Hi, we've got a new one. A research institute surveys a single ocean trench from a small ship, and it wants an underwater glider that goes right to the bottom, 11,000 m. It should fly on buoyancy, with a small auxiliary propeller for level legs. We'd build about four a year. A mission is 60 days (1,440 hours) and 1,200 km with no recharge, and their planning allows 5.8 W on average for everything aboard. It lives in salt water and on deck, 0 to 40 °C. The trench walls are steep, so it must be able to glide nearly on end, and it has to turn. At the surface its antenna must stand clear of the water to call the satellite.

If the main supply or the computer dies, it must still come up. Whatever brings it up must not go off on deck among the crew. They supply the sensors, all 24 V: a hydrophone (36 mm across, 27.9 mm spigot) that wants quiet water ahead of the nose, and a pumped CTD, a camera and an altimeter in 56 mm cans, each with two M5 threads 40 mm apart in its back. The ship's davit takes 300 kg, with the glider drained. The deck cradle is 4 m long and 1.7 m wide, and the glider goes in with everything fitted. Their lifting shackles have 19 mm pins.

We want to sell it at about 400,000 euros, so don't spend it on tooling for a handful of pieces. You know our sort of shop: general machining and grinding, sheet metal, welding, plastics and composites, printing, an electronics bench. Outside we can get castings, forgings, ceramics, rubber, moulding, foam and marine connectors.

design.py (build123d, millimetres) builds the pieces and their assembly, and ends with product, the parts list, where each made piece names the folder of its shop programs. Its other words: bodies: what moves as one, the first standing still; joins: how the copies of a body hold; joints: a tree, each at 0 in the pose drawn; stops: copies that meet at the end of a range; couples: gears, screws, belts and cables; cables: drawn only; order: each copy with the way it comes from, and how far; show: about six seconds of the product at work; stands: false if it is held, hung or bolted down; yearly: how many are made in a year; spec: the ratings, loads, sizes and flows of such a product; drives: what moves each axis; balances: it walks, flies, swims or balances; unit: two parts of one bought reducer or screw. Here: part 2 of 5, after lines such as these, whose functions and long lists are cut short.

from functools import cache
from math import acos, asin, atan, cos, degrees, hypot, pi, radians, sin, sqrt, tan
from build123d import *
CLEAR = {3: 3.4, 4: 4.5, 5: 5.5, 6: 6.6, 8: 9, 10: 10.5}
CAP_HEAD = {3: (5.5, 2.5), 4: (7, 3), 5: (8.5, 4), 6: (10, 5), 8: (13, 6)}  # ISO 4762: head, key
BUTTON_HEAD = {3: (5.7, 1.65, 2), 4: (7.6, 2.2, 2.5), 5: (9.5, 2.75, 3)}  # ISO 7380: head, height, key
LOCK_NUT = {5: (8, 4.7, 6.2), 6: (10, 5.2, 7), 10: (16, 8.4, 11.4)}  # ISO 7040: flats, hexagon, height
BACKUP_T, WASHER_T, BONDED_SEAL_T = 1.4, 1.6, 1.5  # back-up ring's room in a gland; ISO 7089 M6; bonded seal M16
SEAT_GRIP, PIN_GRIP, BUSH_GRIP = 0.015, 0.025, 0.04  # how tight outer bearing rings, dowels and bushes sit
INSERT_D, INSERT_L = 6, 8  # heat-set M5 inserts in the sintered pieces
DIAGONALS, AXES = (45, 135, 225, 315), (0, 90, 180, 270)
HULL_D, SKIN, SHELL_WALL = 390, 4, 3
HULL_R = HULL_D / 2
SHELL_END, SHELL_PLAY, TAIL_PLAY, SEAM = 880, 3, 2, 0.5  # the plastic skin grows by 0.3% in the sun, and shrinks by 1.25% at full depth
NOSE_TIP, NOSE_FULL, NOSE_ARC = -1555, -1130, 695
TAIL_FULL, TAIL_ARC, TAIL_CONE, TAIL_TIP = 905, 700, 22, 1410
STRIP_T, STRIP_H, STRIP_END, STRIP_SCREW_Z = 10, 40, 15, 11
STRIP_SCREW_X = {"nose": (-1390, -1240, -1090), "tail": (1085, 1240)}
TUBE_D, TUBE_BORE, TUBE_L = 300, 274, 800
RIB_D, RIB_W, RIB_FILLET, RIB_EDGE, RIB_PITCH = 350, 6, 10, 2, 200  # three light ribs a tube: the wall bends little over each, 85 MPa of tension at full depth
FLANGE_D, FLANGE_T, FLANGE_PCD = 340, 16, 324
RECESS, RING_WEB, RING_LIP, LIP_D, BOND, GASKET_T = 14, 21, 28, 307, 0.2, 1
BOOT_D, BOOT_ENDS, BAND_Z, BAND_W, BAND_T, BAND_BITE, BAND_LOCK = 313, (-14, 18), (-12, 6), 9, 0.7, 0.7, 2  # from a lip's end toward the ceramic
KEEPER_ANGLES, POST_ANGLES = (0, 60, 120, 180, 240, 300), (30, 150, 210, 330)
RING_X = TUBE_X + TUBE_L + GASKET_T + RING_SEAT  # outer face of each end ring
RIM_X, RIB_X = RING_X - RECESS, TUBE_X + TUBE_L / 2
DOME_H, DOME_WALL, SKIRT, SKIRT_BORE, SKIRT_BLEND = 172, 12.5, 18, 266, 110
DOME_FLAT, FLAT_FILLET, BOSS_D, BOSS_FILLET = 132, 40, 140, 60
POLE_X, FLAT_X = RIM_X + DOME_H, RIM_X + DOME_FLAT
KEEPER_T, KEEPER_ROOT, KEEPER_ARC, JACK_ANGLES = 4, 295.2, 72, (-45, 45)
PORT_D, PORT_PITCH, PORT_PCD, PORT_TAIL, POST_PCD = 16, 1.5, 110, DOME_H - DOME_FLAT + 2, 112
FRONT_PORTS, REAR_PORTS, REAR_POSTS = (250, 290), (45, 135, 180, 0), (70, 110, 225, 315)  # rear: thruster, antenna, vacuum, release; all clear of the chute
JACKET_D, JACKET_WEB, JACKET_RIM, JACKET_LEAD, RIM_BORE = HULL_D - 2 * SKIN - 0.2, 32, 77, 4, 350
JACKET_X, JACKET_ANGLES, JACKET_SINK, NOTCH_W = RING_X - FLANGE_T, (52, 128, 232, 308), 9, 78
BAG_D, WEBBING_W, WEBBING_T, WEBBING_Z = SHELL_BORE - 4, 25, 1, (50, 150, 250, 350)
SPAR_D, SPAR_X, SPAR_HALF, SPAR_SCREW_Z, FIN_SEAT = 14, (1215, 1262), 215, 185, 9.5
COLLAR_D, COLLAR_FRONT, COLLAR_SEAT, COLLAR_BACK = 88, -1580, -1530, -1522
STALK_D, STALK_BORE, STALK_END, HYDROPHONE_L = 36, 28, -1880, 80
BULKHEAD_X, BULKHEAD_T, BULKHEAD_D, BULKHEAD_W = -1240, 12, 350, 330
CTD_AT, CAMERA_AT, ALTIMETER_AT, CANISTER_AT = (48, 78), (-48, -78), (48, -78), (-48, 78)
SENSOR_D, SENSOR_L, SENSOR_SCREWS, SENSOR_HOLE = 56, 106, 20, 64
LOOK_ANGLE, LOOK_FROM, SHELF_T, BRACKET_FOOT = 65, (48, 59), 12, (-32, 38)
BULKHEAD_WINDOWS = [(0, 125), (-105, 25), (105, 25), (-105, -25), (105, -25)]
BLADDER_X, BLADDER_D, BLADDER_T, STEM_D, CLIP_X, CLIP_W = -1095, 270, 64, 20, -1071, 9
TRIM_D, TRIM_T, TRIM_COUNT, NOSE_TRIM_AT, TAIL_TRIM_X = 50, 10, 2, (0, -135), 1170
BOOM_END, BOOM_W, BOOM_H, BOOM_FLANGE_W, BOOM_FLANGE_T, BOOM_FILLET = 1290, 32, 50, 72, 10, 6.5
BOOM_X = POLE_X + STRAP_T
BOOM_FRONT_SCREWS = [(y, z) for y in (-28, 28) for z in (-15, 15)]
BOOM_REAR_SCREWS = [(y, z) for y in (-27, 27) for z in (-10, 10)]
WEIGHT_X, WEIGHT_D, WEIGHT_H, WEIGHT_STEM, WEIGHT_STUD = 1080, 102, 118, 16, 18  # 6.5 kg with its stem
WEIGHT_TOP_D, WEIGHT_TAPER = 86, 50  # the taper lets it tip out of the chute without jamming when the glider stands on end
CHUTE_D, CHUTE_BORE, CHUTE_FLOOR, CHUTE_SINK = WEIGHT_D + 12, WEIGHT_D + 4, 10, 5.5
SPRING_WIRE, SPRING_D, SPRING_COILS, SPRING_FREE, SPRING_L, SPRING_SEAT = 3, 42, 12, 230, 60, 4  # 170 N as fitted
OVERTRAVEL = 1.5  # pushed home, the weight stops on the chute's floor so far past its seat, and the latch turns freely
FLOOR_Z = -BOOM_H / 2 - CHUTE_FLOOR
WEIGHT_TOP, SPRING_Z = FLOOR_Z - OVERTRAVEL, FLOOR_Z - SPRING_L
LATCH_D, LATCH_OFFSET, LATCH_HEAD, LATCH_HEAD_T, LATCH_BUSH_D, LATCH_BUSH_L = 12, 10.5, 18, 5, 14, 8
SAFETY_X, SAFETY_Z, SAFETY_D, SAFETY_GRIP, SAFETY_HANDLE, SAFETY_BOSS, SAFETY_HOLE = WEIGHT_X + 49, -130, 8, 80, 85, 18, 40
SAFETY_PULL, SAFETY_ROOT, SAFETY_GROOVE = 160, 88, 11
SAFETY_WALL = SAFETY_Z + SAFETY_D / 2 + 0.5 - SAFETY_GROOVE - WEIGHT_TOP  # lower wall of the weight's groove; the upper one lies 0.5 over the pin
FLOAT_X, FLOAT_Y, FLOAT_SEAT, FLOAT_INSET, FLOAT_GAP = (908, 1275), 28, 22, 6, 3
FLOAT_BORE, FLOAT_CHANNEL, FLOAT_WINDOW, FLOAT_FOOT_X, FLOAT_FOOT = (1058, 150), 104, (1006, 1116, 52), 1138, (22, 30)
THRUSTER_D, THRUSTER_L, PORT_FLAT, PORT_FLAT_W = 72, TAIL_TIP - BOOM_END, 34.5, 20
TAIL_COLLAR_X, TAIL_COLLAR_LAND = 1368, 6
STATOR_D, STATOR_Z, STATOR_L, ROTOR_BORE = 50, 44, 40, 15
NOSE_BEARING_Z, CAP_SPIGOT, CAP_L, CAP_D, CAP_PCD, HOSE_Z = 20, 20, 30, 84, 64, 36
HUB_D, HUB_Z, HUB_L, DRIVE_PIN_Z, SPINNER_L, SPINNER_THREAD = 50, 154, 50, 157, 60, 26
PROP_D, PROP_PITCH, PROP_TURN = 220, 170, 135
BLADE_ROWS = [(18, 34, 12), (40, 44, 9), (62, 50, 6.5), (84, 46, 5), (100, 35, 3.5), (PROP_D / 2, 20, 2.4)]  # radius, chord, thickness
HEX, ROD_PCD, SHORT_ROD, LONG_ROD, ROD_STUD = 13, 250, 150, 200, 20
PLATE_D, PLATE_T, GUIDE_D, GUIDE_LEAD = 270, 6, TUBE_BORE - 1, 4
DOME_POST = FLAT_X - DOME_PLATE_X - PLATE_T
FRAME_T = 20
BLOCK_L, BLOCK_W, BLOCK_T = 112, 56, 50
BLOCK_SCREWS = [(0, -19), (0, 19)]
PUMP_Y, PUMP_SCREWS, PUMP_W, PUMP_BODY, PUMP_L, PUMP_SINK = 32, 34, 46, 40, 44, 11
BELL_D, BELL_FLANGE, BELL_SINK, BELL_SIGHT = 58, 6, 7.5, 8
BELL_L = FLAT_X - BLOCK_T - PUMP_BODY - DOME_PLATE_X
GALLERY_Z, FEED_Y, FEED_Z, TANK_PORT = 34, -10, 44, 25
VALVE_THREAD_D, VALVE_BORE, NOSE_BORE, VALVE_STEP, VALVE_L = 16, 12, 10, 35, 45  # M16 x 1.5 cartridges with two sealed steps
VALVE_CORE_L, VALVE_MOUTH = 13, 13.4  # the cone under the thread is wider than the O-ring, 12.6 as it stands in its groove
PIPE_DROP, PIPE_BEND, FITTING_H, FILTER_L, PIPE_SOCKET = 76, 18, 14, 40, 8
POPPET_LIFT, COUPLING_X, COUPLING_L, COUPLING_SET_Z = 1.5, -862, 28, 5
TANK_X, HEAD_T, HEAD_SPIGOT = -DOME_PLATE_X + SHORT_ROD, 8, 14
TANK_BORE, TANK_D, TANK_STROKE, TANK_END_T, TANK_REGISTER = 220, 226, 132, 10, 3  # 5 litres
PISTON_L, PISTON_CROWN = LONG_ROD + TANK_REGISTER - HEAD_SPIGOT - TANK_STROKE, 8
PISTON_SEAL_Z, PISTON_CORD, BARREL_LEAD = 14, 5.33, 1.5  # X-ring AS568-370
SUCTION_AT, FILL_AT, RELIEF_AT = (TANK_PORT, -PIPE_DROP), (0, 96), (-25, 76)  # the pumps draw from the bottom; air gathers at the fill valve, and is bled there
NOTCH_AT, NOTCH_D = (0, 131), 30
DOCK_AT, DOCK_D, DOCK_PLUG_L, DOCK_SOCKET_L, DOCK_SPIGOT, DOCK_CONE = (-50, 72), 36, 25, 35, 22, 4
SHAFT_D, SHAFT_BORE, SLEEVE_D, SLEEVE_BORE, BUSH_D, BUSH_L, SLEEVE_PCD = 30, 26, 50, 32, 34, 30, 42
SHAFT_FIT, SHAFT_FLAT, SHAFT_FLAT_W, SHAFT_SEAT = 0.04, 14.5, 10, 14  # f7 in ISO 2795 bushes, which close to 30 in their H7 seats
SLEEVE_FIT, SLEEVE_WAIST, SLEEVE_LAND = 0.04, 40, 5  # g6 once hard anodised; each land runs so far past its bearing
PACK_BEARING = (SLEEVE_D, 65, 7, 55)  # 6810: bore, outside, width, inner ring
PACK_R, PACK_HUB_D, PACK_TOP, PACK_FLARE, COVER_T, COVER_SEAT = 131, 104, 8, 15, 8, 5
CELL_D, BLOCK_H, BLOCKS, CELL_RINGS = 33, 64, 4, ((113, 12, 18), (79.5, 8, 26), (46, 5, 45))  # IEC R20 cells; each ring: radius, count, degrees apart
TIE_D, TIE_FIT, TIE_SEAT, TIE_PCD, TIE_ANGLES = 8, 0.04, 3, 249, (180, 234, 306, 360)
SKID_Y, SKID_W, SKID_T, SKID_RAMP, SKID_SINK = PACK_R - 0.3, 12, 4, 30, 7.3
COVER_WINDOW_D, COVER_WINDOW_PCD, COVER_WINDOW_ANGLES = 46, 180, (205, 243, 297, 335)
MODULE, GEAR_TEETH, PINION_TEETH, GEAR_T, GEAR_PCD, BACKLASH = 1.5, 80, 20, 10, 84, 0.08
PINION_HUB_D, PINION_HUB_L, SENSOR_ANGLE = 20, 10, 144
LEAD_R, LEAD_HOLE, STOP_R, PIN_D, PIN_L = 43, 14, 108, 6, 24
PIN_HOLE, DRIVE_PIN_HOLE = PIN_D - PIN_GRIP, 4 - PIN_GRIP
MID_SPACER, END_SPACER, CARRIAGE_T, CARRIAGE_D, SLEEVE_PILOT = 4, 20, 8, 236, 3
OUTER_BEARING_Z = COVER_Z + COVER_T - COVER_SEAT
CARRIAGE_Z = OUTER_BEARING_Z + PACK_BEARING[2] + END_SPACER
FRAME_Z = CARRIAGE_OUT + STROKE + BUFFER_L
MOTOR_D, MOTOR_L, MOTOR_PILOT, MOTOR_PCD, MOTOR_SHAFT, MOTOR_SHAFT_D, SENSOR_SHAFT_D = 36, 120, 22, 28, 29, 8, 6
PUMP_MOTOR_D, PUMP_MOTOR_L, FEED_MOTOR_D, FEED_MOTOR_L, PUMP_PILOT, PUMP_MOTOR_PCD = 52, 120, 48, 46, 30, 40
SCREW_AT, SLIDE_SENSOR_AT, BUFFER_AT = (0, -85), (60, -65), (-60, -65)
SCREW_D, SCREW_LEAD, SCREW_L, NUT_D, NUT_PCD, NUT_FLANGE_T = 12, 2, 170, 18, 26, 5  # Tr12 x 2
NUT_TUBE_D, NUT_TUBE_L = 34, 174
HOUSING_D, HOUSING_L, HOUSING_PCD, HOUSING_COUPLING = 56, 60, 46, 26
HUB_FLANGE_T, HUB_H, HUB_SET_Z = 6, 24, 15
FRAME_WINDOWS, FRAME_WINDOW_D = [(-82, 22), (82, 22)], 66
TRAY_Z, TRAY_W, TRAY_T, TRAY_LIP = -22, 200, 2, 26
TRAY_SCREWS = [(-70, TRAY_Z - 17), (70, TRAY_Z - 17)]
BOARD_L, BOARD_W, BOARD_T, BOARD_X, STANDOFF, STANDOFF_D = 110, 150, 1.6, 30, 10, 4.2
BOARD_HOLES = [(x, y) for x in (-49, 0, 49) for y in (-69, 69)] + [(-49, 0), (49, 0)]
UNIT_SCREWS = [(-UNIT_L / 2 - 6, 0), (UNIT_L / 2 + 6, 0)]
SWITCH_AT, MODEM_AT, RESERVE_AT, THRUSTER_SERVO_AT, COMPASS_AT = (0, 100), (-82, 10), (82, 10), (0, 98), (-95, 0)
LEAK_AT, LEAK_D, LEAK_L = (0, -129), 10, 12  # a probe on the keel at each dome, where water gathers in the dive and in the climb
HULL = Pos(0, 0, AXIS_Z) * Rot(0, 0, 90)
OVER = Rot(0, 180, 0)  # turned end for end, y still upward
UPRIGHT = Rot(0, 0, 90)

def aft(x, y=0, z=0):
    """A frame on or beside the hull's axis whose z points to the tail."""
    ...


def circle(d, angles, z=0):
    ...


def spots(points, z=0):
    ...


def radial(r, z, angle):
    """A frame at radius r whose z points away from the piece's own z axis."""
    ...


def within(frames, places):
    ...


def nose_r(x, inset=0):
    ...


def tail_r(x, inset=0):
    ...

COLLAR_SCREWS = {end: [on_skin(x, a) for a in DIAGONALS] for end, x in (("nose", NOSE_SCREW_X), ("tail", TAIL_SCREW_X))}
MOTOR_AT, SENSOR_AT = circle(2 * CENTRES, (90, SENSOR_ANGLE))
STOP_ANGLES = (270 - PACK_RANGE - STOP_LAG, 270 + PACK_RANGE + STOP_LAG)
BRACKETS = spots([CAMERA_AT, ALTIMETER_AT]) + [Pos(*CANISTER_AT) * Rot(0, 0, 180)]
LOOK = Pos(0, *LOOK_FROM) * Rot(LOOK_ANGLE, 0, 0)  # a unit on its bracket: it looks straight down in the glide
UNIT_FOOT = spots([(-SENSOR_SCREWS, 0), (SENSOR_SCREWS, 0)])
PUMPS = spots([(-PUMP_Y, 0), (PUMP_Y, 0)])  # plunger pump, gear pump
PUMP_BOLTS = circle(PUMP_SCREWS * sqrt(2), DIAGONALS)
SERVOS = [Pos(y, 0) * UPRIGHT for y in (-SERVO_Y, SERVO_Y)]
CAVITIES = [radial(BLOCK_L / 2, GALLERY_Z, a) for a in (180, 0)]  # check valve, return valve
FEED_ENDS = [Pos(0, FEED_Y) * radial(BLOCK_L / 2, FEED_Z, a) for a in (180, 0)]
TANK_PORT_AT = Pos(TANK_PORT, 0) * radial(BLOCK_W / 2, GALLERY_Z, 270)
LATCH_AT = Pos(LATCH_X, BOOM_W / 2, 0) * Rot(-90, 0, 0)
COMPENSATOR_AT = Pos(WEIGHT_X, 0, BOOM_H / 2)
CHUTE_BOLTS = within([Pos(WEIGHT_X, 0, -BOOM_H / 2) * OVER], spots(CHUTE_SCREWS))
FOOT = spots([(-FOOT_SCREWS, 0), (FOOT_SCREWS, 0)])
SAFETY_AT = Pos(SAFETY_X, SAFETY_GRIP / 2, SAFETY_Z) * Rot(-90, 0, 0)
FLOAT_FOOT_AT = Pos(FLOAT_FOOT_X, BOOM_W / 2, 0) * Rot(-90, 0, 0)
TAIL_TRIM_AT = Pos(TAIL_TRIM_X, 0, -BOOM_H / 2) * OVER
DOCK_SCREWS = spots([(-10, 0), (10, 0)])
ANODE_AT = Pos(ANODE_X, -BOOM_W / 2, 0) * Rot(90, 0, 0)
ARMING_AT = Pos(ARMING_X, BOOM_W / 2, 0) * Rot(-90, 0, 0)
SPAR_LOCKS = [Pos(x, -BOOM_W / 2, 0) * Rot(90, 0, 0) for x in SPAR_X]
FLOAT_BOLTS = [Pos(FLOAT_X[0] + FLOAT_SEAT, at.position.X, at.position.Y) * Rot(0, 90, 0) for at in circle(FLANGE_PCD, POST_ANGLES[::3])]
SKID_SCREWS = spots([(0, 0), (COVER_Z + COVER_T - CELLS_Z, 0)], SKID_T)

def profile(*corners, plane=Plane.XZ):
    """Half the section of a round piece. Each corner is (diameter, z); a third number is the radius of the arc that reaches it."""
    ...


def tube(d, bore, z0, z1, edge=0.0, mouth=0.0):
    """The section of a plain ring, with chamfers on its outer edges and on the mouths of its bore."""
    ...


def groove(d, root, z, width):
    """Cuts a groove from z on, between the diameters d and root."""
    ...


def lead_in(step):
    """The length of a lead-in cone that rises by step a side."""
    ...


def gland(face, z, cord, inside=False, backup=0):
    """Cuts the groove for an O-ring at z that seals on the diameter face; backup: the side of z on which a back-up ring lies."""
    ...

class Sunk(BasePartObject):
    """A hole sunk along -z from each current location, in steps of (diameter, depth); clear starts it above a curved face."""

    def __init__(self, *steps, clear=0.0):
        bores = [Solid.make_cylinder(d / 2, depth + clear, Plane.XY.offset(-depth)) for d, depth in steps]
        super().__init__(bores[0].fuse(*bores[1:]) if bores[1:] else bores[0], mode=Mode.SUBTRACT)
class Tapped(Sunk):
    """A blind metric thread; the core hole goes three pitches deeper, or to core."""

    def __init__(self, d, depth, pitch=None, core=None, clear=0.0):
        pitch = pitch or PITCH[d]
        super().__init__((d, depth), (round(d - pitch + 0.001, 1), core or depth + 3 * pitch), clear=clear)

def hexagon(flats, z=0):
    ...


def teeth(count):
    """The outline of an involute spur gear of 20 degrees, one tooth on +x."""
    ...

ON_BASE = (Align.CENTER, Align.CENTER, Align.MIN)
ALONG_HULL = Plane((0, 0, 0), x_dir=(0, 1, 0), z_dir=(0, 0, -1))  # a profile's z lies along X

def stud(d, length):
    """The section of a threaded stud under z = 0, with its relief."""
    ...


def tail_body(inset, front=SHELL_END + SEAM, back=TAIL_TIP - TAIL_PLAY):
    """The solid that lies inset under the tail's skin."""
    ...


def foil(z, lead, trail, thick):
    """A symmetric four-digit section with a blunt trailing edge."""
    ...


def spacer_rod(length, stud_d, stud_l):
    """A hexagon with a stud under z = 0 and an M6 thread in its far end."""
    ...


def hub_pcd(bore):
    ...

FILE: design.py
@cache
def make_nose_bulkhead():
    with BuildPart() as plate:
        with BuildSketch():
            Circle(BULKHEAD_D / 2)
            Rectangle(BULKHEAD_W, BULKHEAD_D + 2, mode=Mode.INTERSECT)  # the flats let the seam strips pass
        extrude(amount=BULKHEAD_T)
        Hole((STALK_D + 0.2) / 2)
        with Locations(*circle(FLANGE_PCD, POST_ANGLES), NOSE_TRIM_AT):
            Hole(CLEAR[6] / 2)
        with Locations(*circle(hub_pcd(STALK_D), DIAGONALS)):
            Hole(5 / 2)
        with Locations(CTD_AT):
            Hole(9)
        with Locations(*within([Pos(*CTD_AT), *BRACKETS], UNIT_FOOT)):
            Hole(CLEAR[5] / 2)
        with Locations(*BULKHEAD_WINDOWS):
            Hole(22)
    return plate.part


@cache
def make_sensor_bracket():
    """Holds a unit slantwise on the bulkhead, with its face just inside an opening of the skin."""
    side, (low, high) = SENSOR_D / 2, BRACKET_FOOT
    shelf = [(-side - 8, -SHELF_T), (side, -SHELF_T), (side, 0), (-side - 1, 0), (-side - 1, 40)]
    with BuildPart() as bracket:
        with BuildSketch(Plane.YZ):
            Polygon((low, 0), (high, 0), *[tuple((LOOK * Pos(0, y, z)).position)[1:] for y, z in shelf], (low, 20), align=None)
        extrude(amount=side, both=True)
        with Locations(LOOK):
            Sunk((18, SHELF_T))
            with Locations(*UNIT_FOOT):
                Sunk((CLEAR[5], SHELF_T))
        with Locations(*within(UNIT_FOOT, [OVER])):
            Sunk((INSERT_D, 15))
    return bracket.part


@cache
def make_trim_weight():
    """The stacks in nose and tail are made higher or lower in the tank, until the glider hangs level with the tank half full and the slide 30 aft."""
    with BuildPart() as weight:
        revolve(tube(TRIM_D, CLEAR[6], 0, TRIM_T, edge=0.5), Axis.Z)
    return weight.part


def tube_hub(bore):
    """A flange that holds a tube by two set screws."""
    flange, boss, fit = bore + 36, bore + 14, bore + 0.05
    with BuildPart() as hub:
        revolve(profile((fit, 0), (flange, 0), (flange, HUB_FLANGE_T), (boss, HUB_FLANGE_T), (boss, HUB_H - 0.5), (boss - 1, HUB_H),
                        (fit + 1, HUB_H), (fit, HUB_H - 0.5)), Axis.Z)
        with Locations(*circle(hub_pcd(bore), DIAGONALS)):
            Hole(CLEAR[5] / 2)
        with Locations(*[radial(boss / 2, HUB_SET_Z, a) for a in (0, 90)]):
            Sunk((6, 9))
    return hub.part


@cache
def make_stalk_flange():
    return tube_hub(STALK_D)


STALK_L = BULKHEAD_X - STALK_END


@cache
def make_probe_stalk():
    with BuildPart() as stalk:
        revolve(tube(STALK_D, STALK_BORE, 0, STALK_L), Axis.Z)
    return stalk.part


COLLAR_AT = aft(COLLAR_FRONT)


@cache
def make_nose_collar():
    """Seats the front of the fairing, and slides on the stalk as that shrinks; z = 0 is its front."""
    inset, bore = SKIN + 0.1, STALK_D + 0.6
    tip, seat, back = (x - COLLAR_FRONT for x in (NOSE_TIP, COLLAR_SEAT, COLLAR_BACK))
    big = 2 * nose_r(COLLAR_SEAT, inset)
    with BuildPart() as collar:
        revolve(profile((bore + 2, 0), (COLLAR_D - 10, 0), (COLLAR_D, 5, -5), (COLLAR_D, tip), (2 * nose_r(NOSE_TIP, inset), tip),
                        (big, seat, inset - NOSE_ARC), (big, back), (bore, back), (bore, 1)), Axis.Z)
        with Locations(*[COLLAR_AT.inverse() * HULL * at * Pos(0, 0, -inset) for at in COLLAR_SCREWS["nose"]]):
            Tapped(5, 12, clear=1)
    return collar.part


STEM_X = -POLE_X - BONDED_SEAL_T
STEM_L, STEM_FLATS, STEM_THREAD, STEM_BORE, STEM_END = STEM_X - BLADDER_X - 2, 24, 19, 9, 4


@cache
def make_bladder_stem():
    """Leads the oil from the dome's port to the bladder, whose neck the clip draws into the groove. The sea can't press an empty bladder through its fine holes."""
    with BuildPart() as stem:
        revolve(profile((STEM_BORE, -STEM_THREAD), (13.6, -STEM_THREAD), (PORT_D, 1.2 - STEM_THREAD), (PORT_D, -3), (13.4, -3), (13.4, 0), (28, 0), (28, 10), (STEM_D + 1, 10),
                        (STEM_D + 1, STEM_L - 3), (STEM_D - 3, STEM_L), (0, STEM_L), (0, STEM_L - STEM_END), (STEM_BORE, STEM_L - STEM_END)), Axis.Z)
        with Locations((0, 0, STEM_L)), PolarLocations(3, 6):
            Sunk((1, STEM_END))
        groove(STEM_D + 1, STEM_D, STEM_X - CLIP_X - 1, CLIP_W + 2)
        with Locations((STEM_FLATS / 2 + 4, 0, 5), (-STEM_FLATS / 2 - 4, 0, 5)):
            Box(8, 30, 10, mode=Mode.SUBTRACT)
    return stem.part


# ----------------------------------------------------------------------------------------------- tail
@cache
def make_tail_boom():
    """Joins the thruster to the rear dome, and carries latch, chute, compensator, fin spars and the floats' rear feet."""
    middle, length = (BOOM_X + BOOM_END) / 2, BOOM_END - BOOM_X
    with BuildPart() as boom:
        with BuildSketch():
            with Locations((middle, 0)):
                Rectangle(length, BOOM_FLANGE_W)
            with Locations(*[(middle, side * (BOOM_W + BOOM_FLANGE_W) / 2) for side in (-1, 1)]):
                RectangleRounded(length - 2 * BOOM_FLANGE_T, BOOM_FLANGE_W, BOOM_FILLET, mode=Mode.SUBTRACT)
        extrude(amount=BOOM_H / 2, both=True)
        with Locations((WEIGHT_X, 0)):
            Hole((WEIGHT_STEM + 0.5) / 2)
        with Locations(*[(x, 0) for x in SPAR_X]):
            Hole((SPAR_D + 0.1) / 2)
        with Locations(LATCH_AT):
            Sunk((LATCH_BUSH_D, BOOM_W))
        with Locations(*within([LATCH_AT, COMPENSATOR_AT], FOOT)):
            Tapped(5, 12)
        with Locations(*CHUTE_BOLTS):
            Tapped(5, 13)
        with Locations(ANODE_AT, ARMING_AT, TAIL_TRIM_AT):
            Tapped(6, 13)
        with Locations(FLOAT_FOOT_AT):
            Sunk((6, BOOM_W))
        with Locations(*SPAR_LOCKS):
            Sunk((5, BOOM_W / 2))
        with Locations(*[Pos(BOOM_X, y, z) * Rot(0, -90, 0) for y, z in BOOM_FRONT_SCREWS]):
            Sunk((CLEAR[6], BOOM_FLANGE_T))
        with Locations(*[Pos(BOOM_END, y, z) * Rot(0, 90, 0) for y, z in BOOM_REAR_SCREWS]):
            Sunk((CLEAR[5], BOOM_FLANGE_T))
    return boom.part


LATCH_NOTCH, LATCH_SLOT = WEIGHT_STEM + 3, (4, 3.5)


@cache
def make_latch_shaft():
    """A half-moon shaft in the neck of the weight's stem: half a turn brings its notch round, and the weight falls."""
    d = LATCH_D - 0.1
    with BuildPart() as shaft:
        revolve(profile((0, -BOOM_W), (d - 1, -BOOM_W), (d, 0.5 - BOOM_W), (d, 0), (LATCH_HEAD, 0), (LATCH_HEAD, LATCH_HEAD_T), (0, LATCH_HEAD_T)), Axis.Z)
        with Locations((LATCH_D / 2, 0, -BOOM_W / 2)):
            Box(LATCH_D, 2 * LATCH_D, LATCH_NOTCH, mode=Mode.SUBTRACT)
        with Locations((0, 0, LATCH_HEAD_T)):
            Box(2 * LATCH_HEAD, LATCH_SLOT[0], 2 * LATCH_SLOT[1], mode=Mode.SUBTRACT)
    return shaft.part


NECK_TOP = sqrt((LATCH_D / 2 - 0.05) ** 2 - (LATCH_OFFSET - WEIGHT_STEM / 2) ** 2)
NECK_D, NECK_BOTTOM = 2 * LATCH_OFFSET - LATCH_D - 0.4, -LATCH_D / 2 - OVERTRAVEL - 1


@cache
def make_weight_stem():
    """z = 0 bears on the floor of the weight's pocket; a tommy bar tightens it."""
    latch, top = -SPRING_Z, 16 - SPRING_Z
    with BuildPart() as stem:
        revolve(profile((0, 0), (WEIGHT_STEM, 0), (WEIGHT_STEM, top - 4), (WEIGHT_STEM - 4, top), (0, top)), Axis.Z)
        revolve(stud(10, WEIGHT_STUD), Axis.Z)
        groove(WEIGHT_STEM, NECK_D, latch + NECK_BOTTOM, NECK_TOP - NECK_BOTTOM)
        with Locations(radial(WEIGHT_STEM / 2, SPRING_L + 5, 90)):
            Sunk((5, WEIGHT_STEM))
    return stem.part


@cache
def make_drop_weight():
    """5.7 kg in water: it lifts the glider with the bladder empty and the oil cold. z = 0 is its top; the pocket seats the spring, the groove takes the safety pin."""
    pocket, seat, floor = SPRING_D + 2, SPRING_D + 0.4, SPRING_Z - WEIGHT_TOP
    with BuildPart() as weight:
        revolve(profile((0, -WEIGHT_H), (WEIGHT_D - 6, -WEIGHT_H), (WEIGHT_D, 3 - WEIGHT_H), (WEIGHT_D, -WEIGHT_TAPER), (WEIGHT_TOP_D, 0), (pocket + 2, 0), (pocket, -1),
                        (pocket, floor + SPRING_SEAT + 2), (seat, floor + SPRING_SEAT), (seat, floor), (0, floor)), Axis.Z)
        groove(WEIGHT_D, SAFETY_ROOT, SAFETY_WALL, SAFETY_GROOVE)
        with Locations((0, 0, floor)):
            Tapped(10, WEIGHT_STUD + 3)
    return weight.part


@cache
def make_weight_chute():
    """Hangs under the boom, and guides the weight as far as the skin. On deck the safety pin lies in the cross boss and holds the weight, whatever the latch does."""
    with BuildPart() as chute:
        with Locations(Pos(WEIGHT_X, 0, -BOOM_H / 2) * OVER):
            Cylinder(CHUTE_D / 2, HULL_R, align=ON_BASE)
            Hole((WEIGHT_STEM + 4) / 2)
        with Locations(SAFETY_AT * OVER):
            Cylinder(SAFETY_BOSS / 2, SAFETY_GRIP, align=ON_BASE)
        add(tail_body(2 * SKIN), mode=Mode.INTERSECT)
        with Locations((WEIGHT_X, 0, FLOOR_Z)):
            Sunk((CHUTE_BORE, HULL_R))
        with Locations(SAFETY_AT):
            CounterSinkHole((SAFETY_D + 0.4) / 2, SAFETY_D / 2 + 1, counter_sink_angle=90)
        with Locations(*within(CHUTE_BOLTS, [Pos(0, 0, CHUTE_FLOOR)])):
            Sunk((9.5, CHUTE_SINK), (CLEAR[5], CHUTE_FLOOR))
    return chute.part


@cache
def make_ejector_spring():
    """Pushes the weight the whole length of its chute, however steeply the glider lies."""
    with BuildPart() as spring:
        revolve(tube(SPRING_D, SPRING_D - 2 * SPRING_WIRE, 0, SPRING_L), Axis.Z)
    return spring.part


FLOAT_POST = FLOAT_X[0] - RING_X - KEEPER_T


@cache
def make_float_post():
    return spacer_rod(FLOAT_POST, 8, 19)


@cache
def make_tail_collar():
    """Seats the end of the tail fairing, and slides on the thruster as that shrinks; z = 0 is its front."""
    inset, bore, length = SKIN + 0.1, THRUSTER_D + 1, TAIL_TIP - TAIL_PLAY - TAIL_COLLAR_X
    big = 2 * tail_r(TAIL_COLLAR_X + TAIL_COLLAR_LAND, inset)
    with BuildPart() as collar:
        revolve(profile((bore + 2, 0), (big, 0), (big, TAIL_COLLAR_LAND), (2 * tail_r(TAIL_COLLAR_X + length, inset), length), (bore, length), (bore, 1)), Axis.Z)
        with Locations(*[aft(TAIL_COLLAR_X).inverse() * HULL * at for at in COLLAR_SCREWS["tail"]]):
            Sunk((5, 24))
    return collar.part


THRUSTER = aft(BOOM_END)
BLEED_AT, *HOSE_PORTS = [radial(PORT_FLAT, HOSE_Z, a) for a in (90, 0, 180)]


@cache
def make_thruster_housing():
    """Oil-filled; each port has a flat for its seal. z = 0 bears on the boom."""
    seat = NOSE_BEARING_Z
    with BuildPart() as housing:
        revolve(profile((0, 0), (THRUSTER_D - 1, 0), (THRUSTER_D, 0.5), (THRUSTER_D, THRUSTER_L - 1), (THRUSTER_D - 2, THRUSTER_L),
                        (STATOR_D + 2, THRUSTER_L), (STATOR_D, THRUSTER_L - 2), (STATOR_D, STATOR_Z), (44, STATOR_Z), (44, seat + 8),
                        (27, seat + 8), (26, seat + 7.5), (26, seat), (22, seat), (22, seat - 3), (0, seat - 3)), Axis.Z)  # seat for a 6000 bearing
        with Locations(*within(spots(BOOM_REAR_SCREWS), [OVER])):
            Tapped(5, 12)
        with Locations(*circle(CAP_PCD, AXES, THRUSTER_L)):
            Tapped(4, 12)
        with Locations(BLEED_AT, *HOSE_PORTS):
            Box(PORT_FLAT_W, THRUSTER_D, 5, align=ON_BASE, mode=Mode.SUBTRACT)
        with Locations(*HOSE_PORTS):  # ISO 9974 M10 x 1
            Tapped(10, 10, 1, core=18)
        with Locations(BLEED_AT):
            Tapped(5, 10, core=18)
    return housing.part


CAP_SEAL_Z, CAP_FLANGE_T, LIP_SEAL = -8, 6, (12, 24, 7)


@cache
def make_thruster_cap():
    """Holds the rear 6001 bearing and the lip seal; z = 0 bears on the housing."""
    spigot, seal = STATOR_D - 0.1, CAP_L - LIP_SEAL[2]
    with BuildPart() as cap:
        revolve(profile((29, -CAP_SPIGOT), (spigot - 2, -CAP_SPIGOT), (spigot, 1 - CAP_SPIGOT), (spigot, 0), (CAP_D, 0), (CAP_D, CAP_FLANGE_T), (HUB_D + 2, CAP_L),
                        (LIP_SEAL[1] + 1, CAP_L), (LIP_SEAL[1], CAP_L - 0.5), (LIP_SEAL[1], seal), (20, seal), (20, 8.3 - CAP_SPIGOT),
                        (28, 8.3 - CAP_SPIGOT), (28, 0.5 - CAP_SPIGOT)), Axis.Z)
        gland(STATOR_D, CAP_SEAL_Z, 2)
        with Locations(*circle(CAP_PCD, AXES, CAP_L)):
            Sunk((8, CAP_L - CAP_FLANGE_T), (CLEAR[4], CAP_L))
    return cap.part


SHAFT_THREAD = HUB_Z + HUB_L - 1, HUB_Z + HUB_L + SPINNER_THREAD - 3


@cache
def make_propeller_shaft():
    (start, end), shoulder = SHAFT_THREAD, THRUSTER_L - CAP_SPIGOT
    with BuildPart() as shaft:
        revolve(profile((0, NOSE_BEARING_Z), (9, NOSE_BEARING_Z), (10, NOSE_BEARING_Z + 0.5), (10, NOSE_BEARING_Z + 8), (ROTOR_BORE, NOSE_BEARING_Z + 8),
                        (ROTOR_BORE, shoulder), (12, shoulder), (12, start - 1), (11, start), (10, start), (10, end - 1), (8, end), (0, end)), Axis.Z)
        groove(10, 7.8, start, 3)
        with Locations(radial(6, DRIVE_PIN_Z, 90)):
            Sunk((DRIVE_PIN_HOLE, 12))
    return shaft.part


@cache
def make_propeller():
    """Two left-handed blades, so that running tightens the spinner; the slot in the hub's front takes the drive pin."""
    with BuildPart() as blade:
        loft([Plane((r, 0, HUB_L / 2), x_dir=(0, -2 * pi * r, PROP_PITCH), z_dir=(1, 0, 0)) * foil(0, -chord / 2, chord / 2, thick)
              for r, chord, thick in BLADE_ROWS])
    with BuildPart() as propeller:
        Cylinder(HUB_D / 2, HUB_L, align=ON_BASE)
        with PolarLocations(0, 2):
            add(blade.part)
        Hole(12.2 / 2)
        Box(4.2, 26, 2 * (DRIVE_PIN_Z + 2 - HUB_Z), mode=Mode.SUBTRACT)
    return propeller.part


@cache
def make_spinner():
    """The propeller's nut; a tommy bar turns it."""
    with BuildPart() as spinner:
        revolve(profile((0, 0), (HUB_D, 0), (HUB_D, 12), (10, SPINNER_L, -68), (0, SPINNER_L)), Axis.Z)
        with Locations(OVER):
            Tapped(10, SPINNER_THREAD)
        with Locations(radial(HUB_D / 2, 40, 0)):
            Sunk((5, HUB_D))
    return spinner.part


# -------------------------------------------------------------------------------------------- chassis
@cache
def make_dome_post():
    return spacer_rod(DOME_POST, 8, 14)


@cache
def make_short_rod():
    return spacer_rod(SHORT_ROD, 6, ROD_STUD)


@cache
def make_long_rod():
    return spacer_rod(LONG_ROD, 6, ROD_STUD)


def chassis_plate(windows, holes, slot=None):
    """A round plate on the four rods; windows and holes are (places, diameter), and slot is the length and width of one across the middle."""
    with BuildPart() as plate:
        with BuildSketch():
            Circle(PLATE_D / 2)
            for places, d in [(circle(ROD_PCD, DIAGONALS), CLEAR[6]), *windows, *holes]:
                with Locations(*places):
                    Circle(d / 2, mode=Mode.SUBTRACT)
            if slot:
                SlotOverall(*slot, mode=Mode.SUBTRACT)
        extrude(amount=PLATE_T)
    return plate.part


def motor_face(at):
    return [([at], MOTOR_PILOT + 0.05), (within([at], circle(MOTOR_PCD, DIAGONALS)), CLEAR[3])]


def unit_holes(*units):
    return within(units, spots(UNIT_SCREWS)), 4


@cache
def make_engine_plate():
    """The pumps' bell housings pass its slot without touching."""
    return chassis_plate([(spots([(-18, 88), (-18, -88)]), 50), ([SUCTION_AT], 14), (spots([(-64, -72), (64, -72), (66, 72)]), 30)],
                         [(circle(POST_PCD, DIAGONALS), CLEAR[6]), unit_holes(*SERVOS), ([LEAK_AT], 4)], (2 * PUMP_Y + BELL_D + 4, BELL_D + 4))


STERN_UNITS = [Pos(*THRUSTER_SERVO_AT), Pos(*COMPASS_AT) * UPRIGHT]  # on the inboard face of the stern plate
DRIVE_UNITS = [Pos(*MODEM_AT) * UPRIGHT, Pos(*RESERVE_AT) * UPRIGHT]  # on the rear face of the drive plate


@cache
def make_stern_plate():
    return chassis_plate([([Pos(0, 0)], 84), (spots([(98, 0), (0, -98)]), 50), (circle(180, DIAGONALS), 36)],
                         [(circle(POST_PCD, REAR_POSTS), CLEAR[6]), unit_holes(*STERN_UNITS), ([LEAK_AT], 4)])


@cache
def make_drive_plate():
    return chassis_plate([([Pos(0, 20)], 90), (spots([(-60, -76), (60, -76)]), 36)],
                         [*motor_face(Pos(*SCREW_AT)), (within([Pos(*SCREW_AT)], circle(HOUSING_PCD, AXES)), CLEAR[4]),
                          unit_holes(*DRIVE_UNITS, Pos(*SWITCH_AT)), (spots(TRAY_SCREWS), 4)])


@cache
def make_electronics_tray():
    """Bent sheet between the frame plate and the drive plate; z = 0 is its top."""
    with BuildPart() as tray:
        with BuildSketch(Plane.XZ):
            for inset, mode in ((0, Mode.ADD), (TRAY_T, Mode.SUBTRACT)):
                with Locations((0, -TRAY_LIP)):
                    RectangleRounded(LONG_ROD - 2 * inset, 2 * (TRAY_LIP - inset), 2 * TRAY_T - inset, mode=mode)
            with Locations((0, -TRAY_LIP / 2)):
                Rectangle(LONG_ROD, TRAY_LIP, mode=Mode.INTERSECT)
        extrude(amount=TRAY_W / 2, both=True)
        with Locations(*[Pos(0, y, z - TRAY_Z) * Rot(0, 90, 0) for y, z in TRAY_SCREWS]):
            Hole(CLEAR[4] / 2)
        with Locations(*[(x + BOARD_X, y) for x, y in BOARD_HOLES]):
            Hole(STANDOFF_D / 2)
        with GridLocations(44, 44, 1, 4), Locations((-60, 0)):
            Hole(15)
        with GridLocations(40, 44, 2, 3), Locations((BOARD_X, 0)):
            Hole(14)
    return tray.part


@cache
def make_controller_board():
    with BuildPart() as board:
        with BuildSketch():
            Rectangle(BOARD_L, BOARD_W)
            with Locations(*BOARD_HOLES):
                Circle(3.2 / 2, mode=Mode.SUBTRACT)
        extrude(amount=BOARD_T)
    return board.part


# ------------------------------------------------------------------------------------ buoyancy engine
PORT_SEAL = (5, 1.5, 8.4, 1.2)  # O-ring bore and cord, diameter and depth of its pocket

@cache
def make_valve_block():
    """Tank port - gear pump - feed gallery - plunger pump - check valve - dome port, and back through the return valve. z = 0 bears on the dome."""
    with BuildPart() as block:
        Box(BLOCK_L, BLOCK_W, BLOCK_T, align=ON_BASE)
        with Locations(*BLOCK_SCREWS):
            Hole(CLEAR[8] / 2)
        with Locations(OVER):
            Sunk(PORT_SEAL[2:], (4, GALLERY_Z))
        with Locations(*CAVITIES):  # reamed, with a lead-in for each seal
            Tapped(VALVE_THREAD_D, 10, 1.5, core=VALVE_CORE_L)
            Sunk((VALVE_BORE, VALVE_STEP), (NOSE_BORE, VALVE_L + 1), (5, BLOCK_L / 2))
            with Locations(Pos(0, 0, -VALVE_CORE_L) * OVER):
                Cone(VALVE_MOUTH / 2, VALVE_BORE / 2, lead_in((VALVE_MOUTH - VALVE_BORE) / 2), align=ON_BASE, mode=Mode.SUBTRACT)
            with Locations(Pos(0, 0, -VALVE_STEP) * OVER):
                Cone(VALVE_BORE / 2, NOSE_BORE / 2, (VALVE_BORE - NOSE_BORE) / 2 / tan(radians(30)), align=ON_BASE, mode=Mode.SUBTRACT)
        with Locations(*FEED_ENDS):
            Tapped(6, 8, core=BLOCK_L / 2)
        with Locations(TANK_PORT_AT):
            Tapped(8, 10, 1, core=BLOCK_W / 2)
        with Locations(*within(PUMPS, [Pos(0, 0, BLOCK_T)])):
            Sunk((4, BLOCK_T - GALLERY_Z))
            with Locations((0, FEED_Y)):
                Sunk((4, BLOCK_T - FEED_Z))
        with Locations(*within(PUMPS, within(PUMP_BOLTS, [OVER]))):
            Sunk((9.5, PUMP_SINK), (CLEAR[5], BLOCK_T))
    return block.part


@cache
def make_bell_housing():
    """One bore centres the spigots of pump and motor, so that their shafts lie within 0.05. z = 0 bears on the pump, whose through bolts end in it."""
    with BuildPart() as bell:
        revolve(tube(BELL_D, PUMP_PILOT + 0.02, 0, BELL_L, edge=0.5, mouth=0.3), Axis.Z)
        with Locations(*within(PUMP_BOLTS, [OVER])):
            Tapped(5, 13)
        with Locations(*within(circle(PUMP_MOTOR_PCD, AXES), [OVER])):
            Sunk((BELL_SINK, BELL_L - BELL_FLANGE), (CLEAR[4], BELL_L))
        with Locations(radial(BELL_D / 2, BELL_L / 2, 45)):  # shows the coupling's jaws as they engage
            Sunk((BELL_SIGHT, BELL_D / 2))
    return bell.part


PIPE_START = BLOCK_W / 2 + FITTING_H - PIPE_SOCKET
PIPE_END = TANK_X - FILTER_L + PIPE_SOCKET + FLAT_X - GALLERY_Z
PIPE_D, PIPE_WALL = 6, 1


@cache
def make_suction_pipe():
    """Leaves the valve block along y and runs to the tank along z."""
    with BuildPart() as pipe:
        with BuildLine():
            way = FilletPolyline((0, PIPE_START, 0), (0, PIPE_DROP, 0), (0, PIPE_DROP, PIPE_END), radius=PIPE_BEND)
        with BuildSketch(Plane.XZ.offset(-PIPE_START)):
            Circle(PIPE_D / 2)
            Circle(PIPE_D / 2 - PIPE_WALL, mode=Mode.SUBTRACT)
        sweep(path=way)
    return pipe.part


HEAD_SEAL_Z = HEAD_T + 7


@cache
def make_tank_head():
    spigot, top = TANK_BORE - 0.1, HEAD_T + HEAD_SPIGOT
    with BuildPart() as head:
        revolve(profile((0, 0), (PLATE_D, 0), (PLATE_D, HEAD_T), (spigot, HEAD_T), (spigot, top - 1), (spigot - 2, top), (204, top), (204, HEAD_T), (0, HEAD_T)), Axis.Z)
        gland(TANK_BORE, HEAD_SEAL_Z, 3)
        with Locations(*circle(ROD_PCD, DIAGONALS)):
            Hole(CLEAR[6] / 2)
        with Locations(SUCTION_AT, FILL_AT, RELIEF_AT):
            Hole(8 / 2)
        with Locations(NOTCH_AT):
            Hole(NOTCH_D / 2)
    return head.part


@cache
def make_tank_barrel():
    length, mouth, lead = LONG_ROD + TANK_REGISTER - 0.2, TANK_BORE + 2 * BARREL_LEAD, lead_in(BARREL_LEAD)
    with BuildPart() as barrel:
        revolve(profile((mouth, 0), (TANK_D - 1, 0), (TANK_D, 0.5), (TANK_D, length - 0.5), (TANK_D - 1, length), (mouth, length), (TANK_BORE, length - lead), (TANK_BORE, lead)), Axis.Z)
    return barrel.part


@cache
def make_tank_piston():
    """Its X-ring seals both ways: against the hull's air while the pumps draw and while the circuit is evacuated, and against the oil as that comes back."""
    d, hollow = TANK_BORE - 0.6, TANK_BORE - 20
    with BuildPart() as piston:
        revolve(profile((0, 0), (d - 2, 0), (d, 1), (d, PISTON_L), (hollow, PISTON_L), (hollow, PISTON_CROWN), (0, PISTON_CROWN)), Axis.Z)
        gland(TANK_BORE, PISTON_SEAL_Z, PISTON_CORD)
    return piston.part


TANK_SENSOR_SCREWS = [(-14, 0), (14, 0)]


@cache
def make_tank_end_plate():
    """Holds the barrel's end and the engine's plug; the bore of the hull guides it."""
    with BuildPart() as plate:
        with BuildSketch():
            Circle(GUIDE_D / 2)
            with Locations(NOTCH_AT):
                Circle(NOTCH_D / 2, mode=Mode.SUBTRACT)
            with PolarLocations(68, 4):
                Circle(34, mode=Mode.SUBTRACT)
            with Locations(*circle(ROD_PCD, DIAGONALS)):
                Circle(CLEAR[6] / 2, mode=Mode.SUBTRACT)
            with Locations(*TANK_SENSOR_SCREWS, *within([Pos(*DOCK_AT)], DOCK_SCREWS)):
                Circle(CLEAR[4] / 2, mode=Mode.SUBTRACT)
        extrude(amount=TANK_END_T)
        Cylinder((TANK_D + 0.4) / 2, 2 * TANK_REGISTER, mode=Mode.SUBTRACT)
    return plate.part


# ------------------------------------------------------------------------------------ attitude module
@cache
def make_frame_plate():
    """Carries an end of the central shaft in the hull's bore, and sets its depth; the rear one guides the nut tube in its slot. z = 0 faces the carriage."""
    with BuildPart() as plate:
        with BuildSketch():
            Circle(GUIDE_D / 2)
            with Locations(SCREW_AT):
                SlotOverall(NUT_TUBE_D + 4, NUT_TUBE_D + 0.3, rotation=90, mode=Mode.SUBTRACT)
            for places, d in [([(0, 0)], SHAFT_BORE), ([MOTOR_AT], MOTOR_D + 24), (FRAME_WINDOWS, FRAME_WINDOW_D), (circle(ROD_PCD, DIAGONALS), CLEAR[6]),
                              (circle(hub_pcd(SHAFT_D), DIAGONALS), 5), ([SLIDE_SENSOR_AT], 12), ([BUFFER_AT], 6), (TRAY_SCREWS, 4),
                              (within([Pos(-DOCK_AT[0], DOCK_AT[1])], DOCK_SCREWS), CLEAR[4])]:
                with Locations(*places):
                    Circle(d / 2, mode=Mode.SUBTRACT)
        extrude(amount=FRAME_T)
        chamfer(edges().filter_by(GeomType.CIRCLE).group_by(SortBy.RADIUS)[-1], GUIDE_LEAD)
        with Locations(OVER):
            Sunk((SHAFT_D + 0.1, SHAFT_SEAT))
    return plate.part


@cache
def make_shaft_hub():
    return tube_hub(SHAFT_D)


SHAFT_HALF = FRAME_Z + SHAFT_SEAT


@cache
def make_central_shaft():
    """Hollow: the cables of the front bay pass through it. A flat under each hub's upper set screw keeps the two frame plates in line."""
    with BuildPart() as shaft:
        revolve(tube(SHAFT_D - SHAFT_FIT, SHAFT_BORE, -SHAFT_HALF, SHAFT_HALF), Axis.Z)
        with Locations(*[radial(SHAFT_FLAT, end * (FRAME_Z - HUB_SET_Z), 90) for end in (-1, 1)]):
            Box(SHAFT_FLAT_W, SHAFT_D, 2, align=ON_BASE, mode=Mode.SUBTRACT)
    return shaft.part


SLEEVE_HALF = CARRIAGE_Z + SLEEVE_PILOT
WAIST_Z = MID_SPACER / 2 + PACK_BEARING[2] + SLEEVE_LAND, OUTER_BEARING_Z - SLEEVE_LAND


@cache
def make_carriage_sleeve():
    """The packs' bearings slide on three short lands, and pass freely over the waists between them."""
    land, (start, stop) = SLEEVE_D - SLEEVE_FIT, WAIST_Z
    cone = lead_in((land - SLEEVE_WAIST) / 2)
    half = [(land, start), (SLEEVE_WAIST, start + cone), (SLEEVE_WAIST, stop - cone), (land, stop), (land, SLEEVE_HALF - 0.5), (land - 1, SLEEVE_HALF), (SLEEVE_BORE, SLEEVE_HALF)]
    with BuildPart() as sleeve:
        revolve(profile(*half, *[(d, -z) for d, z in half[::-1]]), Axis.Z)
        for end in (Pos(0, 0, SLEEVE_HALF), OVER * Pos(0, 0, SLEEVE_HALF)):
            with Locations(end):
                Sunk((BUSH_D, BUSH_L))
                with Locations(*circle(SLEEVE_PCD, DIAGONALS)):
                    Tapped(4, 13)
    return sleeve.part


def spacer(length):
    with BuildPart() as ring:
        revolve(tube(PACK_BEARING[3], SLEEVE_D + 0.2, 0, length), Axis.Z)
    return ring.part


@cache
def make_middle_spacer():
    return spacer(MID_SPACER - 0.5)


@cache
def make_end_spacer():
    return spacer(END_SPACER)


@cache
def make_carriage_plate():
    """Carries a pack's motor, angle sensor and stops; z = 0 faces the pack."""
    holes = [([Pos(0, 0)], SLEEVE_BORE), (circle(SLEEVE_PCD, DIAGONALS), CLEAR[4]), *motor_face(MOTOR_AT), *motor_face(SENSOR_AT),
             (circle(2 * STOP_R, STOP_ANGLES), PIN_HOLE), (within([Pos(*SCREW_AT)], circle(NUT_PCD, DIAGONALS)), CLEAR[4]),
             ([Pos(*SLIDE_SENSOR_AT)], CLEAR[5]), ([Pos(0, -LEAD_R)], LEAD_HOLE), (spots([(-78, -14), (78, -14)]), 52), ([Pos(58, 46)], 40)]
    with BuildPart() as plate:
        with BuildSketch():
            Circle(CARRIAGE_D / 2)
            for places, d in holes:
                with Locations(*places):
                    Circle(d / 2, mode=Mode.SUBTRACT)
        extrude(amount=CARRIAGE_T)
        Cylinder((SLEEVE_D + 0.02) / 2, 2 * SLEEVE_PILOT, mode=Mode.SUBTRACT)
    return plate.part


def half_round(radius, top):
    """The part of a disc that lies under two edges, which rise outward from y = top."""
    reach = 2 * radius
    rise = top + reach * tan(radians(PACK_FLARE))
    with BuildSketch() as half:
        Circle(radius)
        Polygon((0, top), (-reach, rise), (-reach, -reach), (reach, -reach), (reach, rise), align=None, mode=Mode.INTERSECT)
    return half.sketch


@cache
def make_pack_cover():
    """z = 0 bears on the cells; the outer face has the seat for a 6810 bearing. The tie rods' seats hold the two covers of a pack in line."""
    with BuildPart() as cover:
        with BuildSketch():
            add(half_round(PACK_R, PACK_TOP))
            Circle(PACK_HUB_D / 2 + 4)
            fillet(vertices().filter_by(lambda v: v.Y > PACK_TOP), 5)
            Rectangle(3 * PACK_R, 2 * SKID_Y, mode=Mode.INTERSECT)
            for places, d in [([(0, 0)], 60), (circle(TIE_PCD, TIE_ANGLES), CLEAR[4]), (circle(GEAR_PCD, DIAGONALS), 4),
                              ([(0, LEAD_R)], LEAD_HOLE), ([(0, -STOP_R)], PIN_HOLE), (circle(COVER_WINDOW_PCD, COVER_WINDOW_ANGLES), COVER_WINDOW_D)]:
                with Locations(*places):
                    Circle(d / 2, mode=Mode.SUBTRACT)
        extrude(amount=COVER_T)
        with Locations((0, 0, COVER_T)):
            Sunk((PACK_BEARING[1] - SEAT_GRIP, COVER_SEAT))
        with Locations(*within(circle(TIE_PCD, TIE_ANGLES), [OVER])):
            Sunk((TIE_D, TIE_SEAT))
        with Locations(radial(SKID_Y, COVER_T / 2, 270)):
            Tapped(3, 10)
    return cover.part


SKID_ENDS = -7, SKID_SCREWS[1].position.X + 14


@cache
def make_pack_skid():
    """Carries a pack over the ceramic while the module slides in or out; in place it runs 2 clear of the bore."""
    inner, outer = SKID_ENDS
    with BuildPart() as skid:
        with BuildSketch(Plane.XZ):
            Polygon((inner, 0), (outer, 0), (outer - SKID_T / tan(radians(SKID_RAMP)), SKID_T), (inner, SKID_T), align=None)
        extrude(amount=SKID_W / 2, both=True)
        with Locations(*SKID_SCREWS):
            CounterSinkHole(CLEAR[3] / 2, SKID_SINK / 2, counter_sink_angle=90)
    return skid.part


TIE_L = BLOCKS * BLOCK_H + 2 * TIE_SEAT


@cache
def make_tie_rod():
    end = [(0, 0), (TIE_D - 0.6, 0), (TIE_D - TIE_FIT, 0.3), (TIE_D - TIE_FIT, TIE_SEAT + 1), (TIE_D, TIE_SEAT + 1)]
    with BuildPart() as rod:
        revolve(profile(*end, *[(d, TIE_L - z) for d, z in end[::-1]]), Axis.Z)
        with Locations(OVER, Pos(0, 0, TIE_L)):
            Tapped(4, 10)
    return rod.part


GEAR_SINK = 4.4


@cache
def make_pack_gear():
    """Centred by the bearing's outer ring, which stands proud of the cover."""
    with BuildPart() as gear:
        extrude(teeth(GEAR_TEETH), GEAR_T)
        with Locations(OVER):
            Sunk((PACK_BEARING[1] + 0.04, PACK_BEARING[2] - COVER_SEAT + 0.1), (60, GEAR_T))
        with Locations(*circle(GEAR_PCD, DIAGONALS, GEAR_T)):
            Sunk((8, GEAR_SINK), (CLEAR[4], GEAR_T))
        with Locations((0, LEAD_R)):
            Hole(LEAD_HOLE / 2)
    return gear.part


PINION_SET_Z = GEAR_T + PINION_HUB_L / 2


def pinion(bore, screw):
    with BuildPart() as wheel:
        extrude(teeth(PINION_TEETH), GEAR_T)
        Cylinder(PINION_HUB_D / 2, GEAR_T + PINION_HUB_L, align=ON_BASE)
        Hole(bore / 2)
        with Locations(radial(PINION_HUB_D / 2, PINION_SET_Z, 0)):
            Sunk((screw, PINION_HUB_D / 2))
    return wheel.part


@cache
def make_drive_pinion():
    return pinion(MOTOR_SHAFT_D, 5)


@cache
def make_sensor_pinion():
    return pinion(SENSOR_SHAFT_D, 3)


@cache
def make_nut_tube():
    """Holds the lead nut away from the carriage, and keeps the carriage from turning."""
    with BuildPart() as pipe:
        revolve(tube(NUT_TUBE_D, 16, 0, NUT_TUBE_L, edge=0.5), Axis.Z)
        with Locations((0, 0, NUT_TUBE_L)):
            Sunk((NUT_D + 0.1, 24))
        with Locations(*within([OVER, Pos(0, 0, NUT_TUBE_L)], circle(NUT_PCD, DIAGONALS))):
            Tapped(4, 10)
    return pipe.part


SCREW_BEARINGS = (0, 10)


@cache
def make_screw_housing():
    """Two 608 bearings against a shoulder, then the room for lock nuts and coupling."""
    inner, seat = SCREW_BEARINGS[1], 22 - SEAT_GRIP
    with BuildPart() as housing:
        revolve(profile((23, 0), (HOUSING_D - 2, 0), (HOUSING_D, 1), (HOUSING_D, HOUSING_L), (36, HOUSING_L), (36, inner + 7), (23, inner + 7), (seat, inner + 6.5),
                        (seat, inner), (18, inner), (18, 7), (seat, 7), (seat, 0.5)), Axis.Z)
        with Locations(*circle(HOUSING_PCD, AXES, HOUSING_L)):
            Tapped(4, 12)
        with Locations(radial(HOUSING_D / 2, HOUSING_COUPLING + COUPLING_SET_Z, 90)):  # lets a key reach the coupling's set screw
            Sunk((8, HOUSING_D / 2))
    return housing.part


# --------------------------------------------------------------------------------------- bought parts
def turned(*corners):
    with BuildPart() as piece:
        revolve(profile(*corners), Axis.Z)
    return piece.part


def plain_ring(d, bore, z0, z1):
    return turned((bore, z0), (d, z0), (d, z1), (bore, z1))


@cache
def cap_screw(d, length):
    head, key = CAP_HEAD[d]
    with BuildPart() as screw:
        revolve(profile((0, -length), (d - 1, -length), (d, 0.5 - length), (d, 0), (head, 0), (head, 0.9 * d), (0.9 * head, d), (0, d)), Axis.Z)
        extrude(hexagon(key, 0.45 * d), d, mode=Mode.SUBTRACT)
    return screw.part


@cache
def button_screw(d, length):
    head, high, key = BUTTON_HEAD[d]
    with BuildPart() as screw:
        revolve(profile((0, -length), (d - 1, -length), (d, 0.5 - length), (d, 0), (head, 0), (head, 0.15 * high), (1.25 * key, high, -0.55 * head), (0, high)), Axis.Z)
        extrude(hexagon(key, 0.4 * high), high, mode=Mode.SUBTRACT)
    return screw.part


@cache
def make_skid_screw():
    with BuildPart() as screw:
        revolve(profile((0, -12), (2.4, -12), (3, -11.7), (3, -1.86), (6.72, 0), (0, 0)), Axis.Z)
        extrude(hexagon(2), -1.3, mode=Mode.SUBTRACT)
    return screw.part


@cache
def set_screw(d, length):
    with BuildPart() as screw:
        revolve(profile((0, -length), (d - 1.1, -length), (d, 0.55 - length), (d, 0), (0, 0)), Axis.Z)
        extrude(hexagon(d / 2), -2, mode=Mode.SUBTRACT)
    return screw.part


@cache
def lock_nut(d):
    flats, body, high = LOCK_NUT[d]
    with BuildPart() as nut:
        extrude(hexagon(flats), body)
        revolve(profile((0, body), (0.94 * flats, body), (0.8 * flats, high), (0, high)), Axis.Z)
        Hole(d / 2)
    return nut.part


@cache
def make_thin_nut():
    with BuildPart() as nut:
        extrude(hexagon(13), 4)
        Hole(8 / 2)
    return nut.part


@cache
def dowel(d, length):
    return turned((0, 0), (0.8 * d, 0), (d, 0.1 * d), (d, length - 0.1 * d), (0.8 * d, length), (0, length))


@cache
def o_ring(bore, cord):
    with BuildPart() as ring:
        Torus((bore + cord) / 2, cord / 2)
    return ring.part


BEARING_608, BEARING_6000, BEARING_6001 = (8, 22, 7, 12.5), (10, 26, 8, 15.1), (12, 28, 8, 17.1)


@cache
def inner_ring(bore, outside, width, race):
    return plain_ring(race, bore, 0, width)


@cache
def outer_ring(bore, outside, width, race):
    return turned((race + 0.1, 0.3), (outside - 3, 0.3), (outside - 3, 0), (outside, 0), (outside, width), (outside - 3, width),
                  (outside - 3, width - 0.3), (race + 0.1, width - 0.3))


@cache
def make_pressure_cylinder():
    """Ground all over, with chamfered ends and three ribs; z = 0 is the middle one."""
    end, edge, flank = TUBE_L / 2, 0.5, RIB_W / 2
    with BuildPart() as cylinder:
        revolve(tube(TUBE_D, TUBE_BORE, -end, end, edge, edge), Axis.Z)
        for z in (-RIB_PITCH, 0, RIB_PITCH):
            revolve(tube(RIB_D, TUBE_BORE, z - flank, z + flank), Axis.Z)
        for d, radius in ((TUBE_D, RIB_FILLET), (RIB_D, RIB_EDGE)):
            fillet([e for e in edges().filter_by(GeomType.CIRCLE) if abs(2 * e.radius - d) < 0.01 and abs(e.arc_center.Z) < RIB_PITCH + RIB_W], radius)
    return cylinder.part


@cache
def make_joint_boot():
    """Seals a joint of ceramic and titanium, however the epoxy cracks and the two slip; the sea presses it on. z = 0 is the lip's end."""
    back, front = BOOT_ENDS
    return turned((LIP_D, back), (BOOT_D, back), (BOOT_D, front), (TUBE_D, front), (TUBE_D, 0), (LIP_D - 2, 0), (LIP_D, -1))


@cache
def make_boot_band():
    bore = BOOT_D - 2 * BAND_BITE
    with BuildPart() as band:
        revolve(tube(bore + 2 * BAND_T, bore, 0, BAND_W), Axis.Z)
        with Locations((0, bore / 2 + (BAND_T + BAND_LOCK) / 2, BAND_W / 2)):
            Box(14, BAND_LOCK, BAND_W)
    return band.part


@cache
def make_oil_bag():
    """Quilted, and strapped round half a cylinder, whose ribs it pads; z = 0 is the middle rib.
    Its oil shrinks with depth, so that the whole glider yields about as much as sea water does."""
    far, boot, over = JACKET_X - JACKET_WEB - RIB_X - 0.5, TUBE_L / 2 - RING_LIP - BOOT_ENDS[1] - 0.5, BOOT_D + 2 * (BAND_T + BAND_LOCK)
    flank = [(RIB_D + 1, RIB_W / 2 + 0.5), (TUBE_D + 2 * RIB_FILLET, RIB_W / 2 + 0.5), (TUBE_D, RIB_W / 2 + 0.5 + RIB_FILLET)]
    with BuildPart() as bag:
        revolve(profile((BAG_D, far), (BAG_D, 0.5), (RIB_D + 1, 0.5), *flank, *[(d, RIB_PITCH - z) for d, z in flank[::-1]], *[(d, RIB_PITCH + z) for d, z in flank],
                        (TUBE_D, boot), (over, boot), (over, far)), Axis.Z)
        for z in WEBBING_Z:
            groove(BAG_D, BAG_D - 2 * WEBBING_T, z - WEBBING_W / 2, WEBBING_W)
    return bag.part


def dome_room(end):
    """What a float leaves free round the front (-1) or the rear dome (1)."""
    r, boss = TUBE_D / 2 + FLOAT_GAP, BOSS_D + 4 * FLOAT_GAP
    foot = boss + BOSS_FILLET
    corners = [(0, SKIRT), (2 * r, SKIRT), (foot, SKIRT + sqrt(r * r - foot * foot / 4), -end * r), (boss, DOME_H + FLOAT_GAP), (0, DOME_H + FLOAT_GAP)]
    with BuildPart() as room:
        revolve(profile(*[(d, end * (RIM_X + z), *arc) for d, z, *arc in corners], plane=ALONG_HULL), Axis.X)
    return room.part


@cache
def make_float():
    """Fills one side of the tail, on two posts and a foot on the boom; built to starboard. The window leads to the dome's side port and to the actuator."""
    (front, back), (window_front, window_back, window_h) = FLOAT_X, FLOAT_WINDOW
    start, stop = (x + side * (STRIP_END + FLOAT_GAP) for x, side in zip(STRIP_SCREW_X["tail"], (-1, 1)))
    flank = [(x, sqrt(tail_r(x, SKIN + STRIP_T + 1) ** 2 - STRIP_H ** 2 / 4)) for x in (start + (stop - start) * k / 4 for k in range(5))]
    with BuildPart() as block:
        add(tail_body(FLOAT_INSET))
        with Locations(((front + back) / 2, FLOAT_Y + HULL_R, 0)):
            Box(back - front, HULL_D, HULL_D, mode=Mode.INTERSECT)
        add(dome_room(1), mode=Mode.SUBTRACT)
        with BuildSketch():  # the seam strip passes from below
            Polygon(*flank, (stop, HULL_R), (start, HULL_R), align=None)
        extrude(amount=HULL_R, both=True, mode=Mode.SUBTRACT)
        with Locations(Pos(FLOAT_BORE[0], 0, 0) * Rot(0, 90, 0)):  # room for the plugs
            Sunk((FLOAT_BORE[1], FLOAT_BORE[0] - front))
        with Locations((back, 0, 0)):  # and for the hoses
            Box(2 * (back - front), FLOAT_CHANNEL, FLOAT_CHANNEL, mode=Mode.SUBTRACT)
        with Locations(((window_front + window_back) / 2, 0, 0)):
            Box(window_back - window_front, HULL_D, window_h, mode=Mode.SUBTRACT)
        with Locations((WEIGHT_X, 0, 0)):
            Sunk((CHUTE_D + 2 * FLOAT_GAP, HULL_R), clear=HULL_R)
        with Locations(SAFETY_AT, Pos(0, 0, -2 * SAFETY_Z) * SAFETY_AT):
            Sunk((SAFETY_BOSS + 2 * FLOAT_GAP, SAFETY_GRIP), clear=HULL_R)
        with Locations(FLOAT_FOOT_AT):
            Box(*FLOAT_FOOT, (FLOAT_CHANNEL - BOOM_W) / 2, align=ON_BASE)
        with Locations(FLOAT_FOOT_AT * Pos(0, 0, FLOAT_SEAT)):  # the foam shrinks more than the boom
            Sunk((8, FLOAT_SEAT))
            Sunk((14, 0), clear=HULL_R)
        with Locations(*FLOAT_BOLTS):
            Sunk((CLEAR[6], FLOAT_SEAT))
            Sunk((14, 0), clear=back - front)
    return block.part
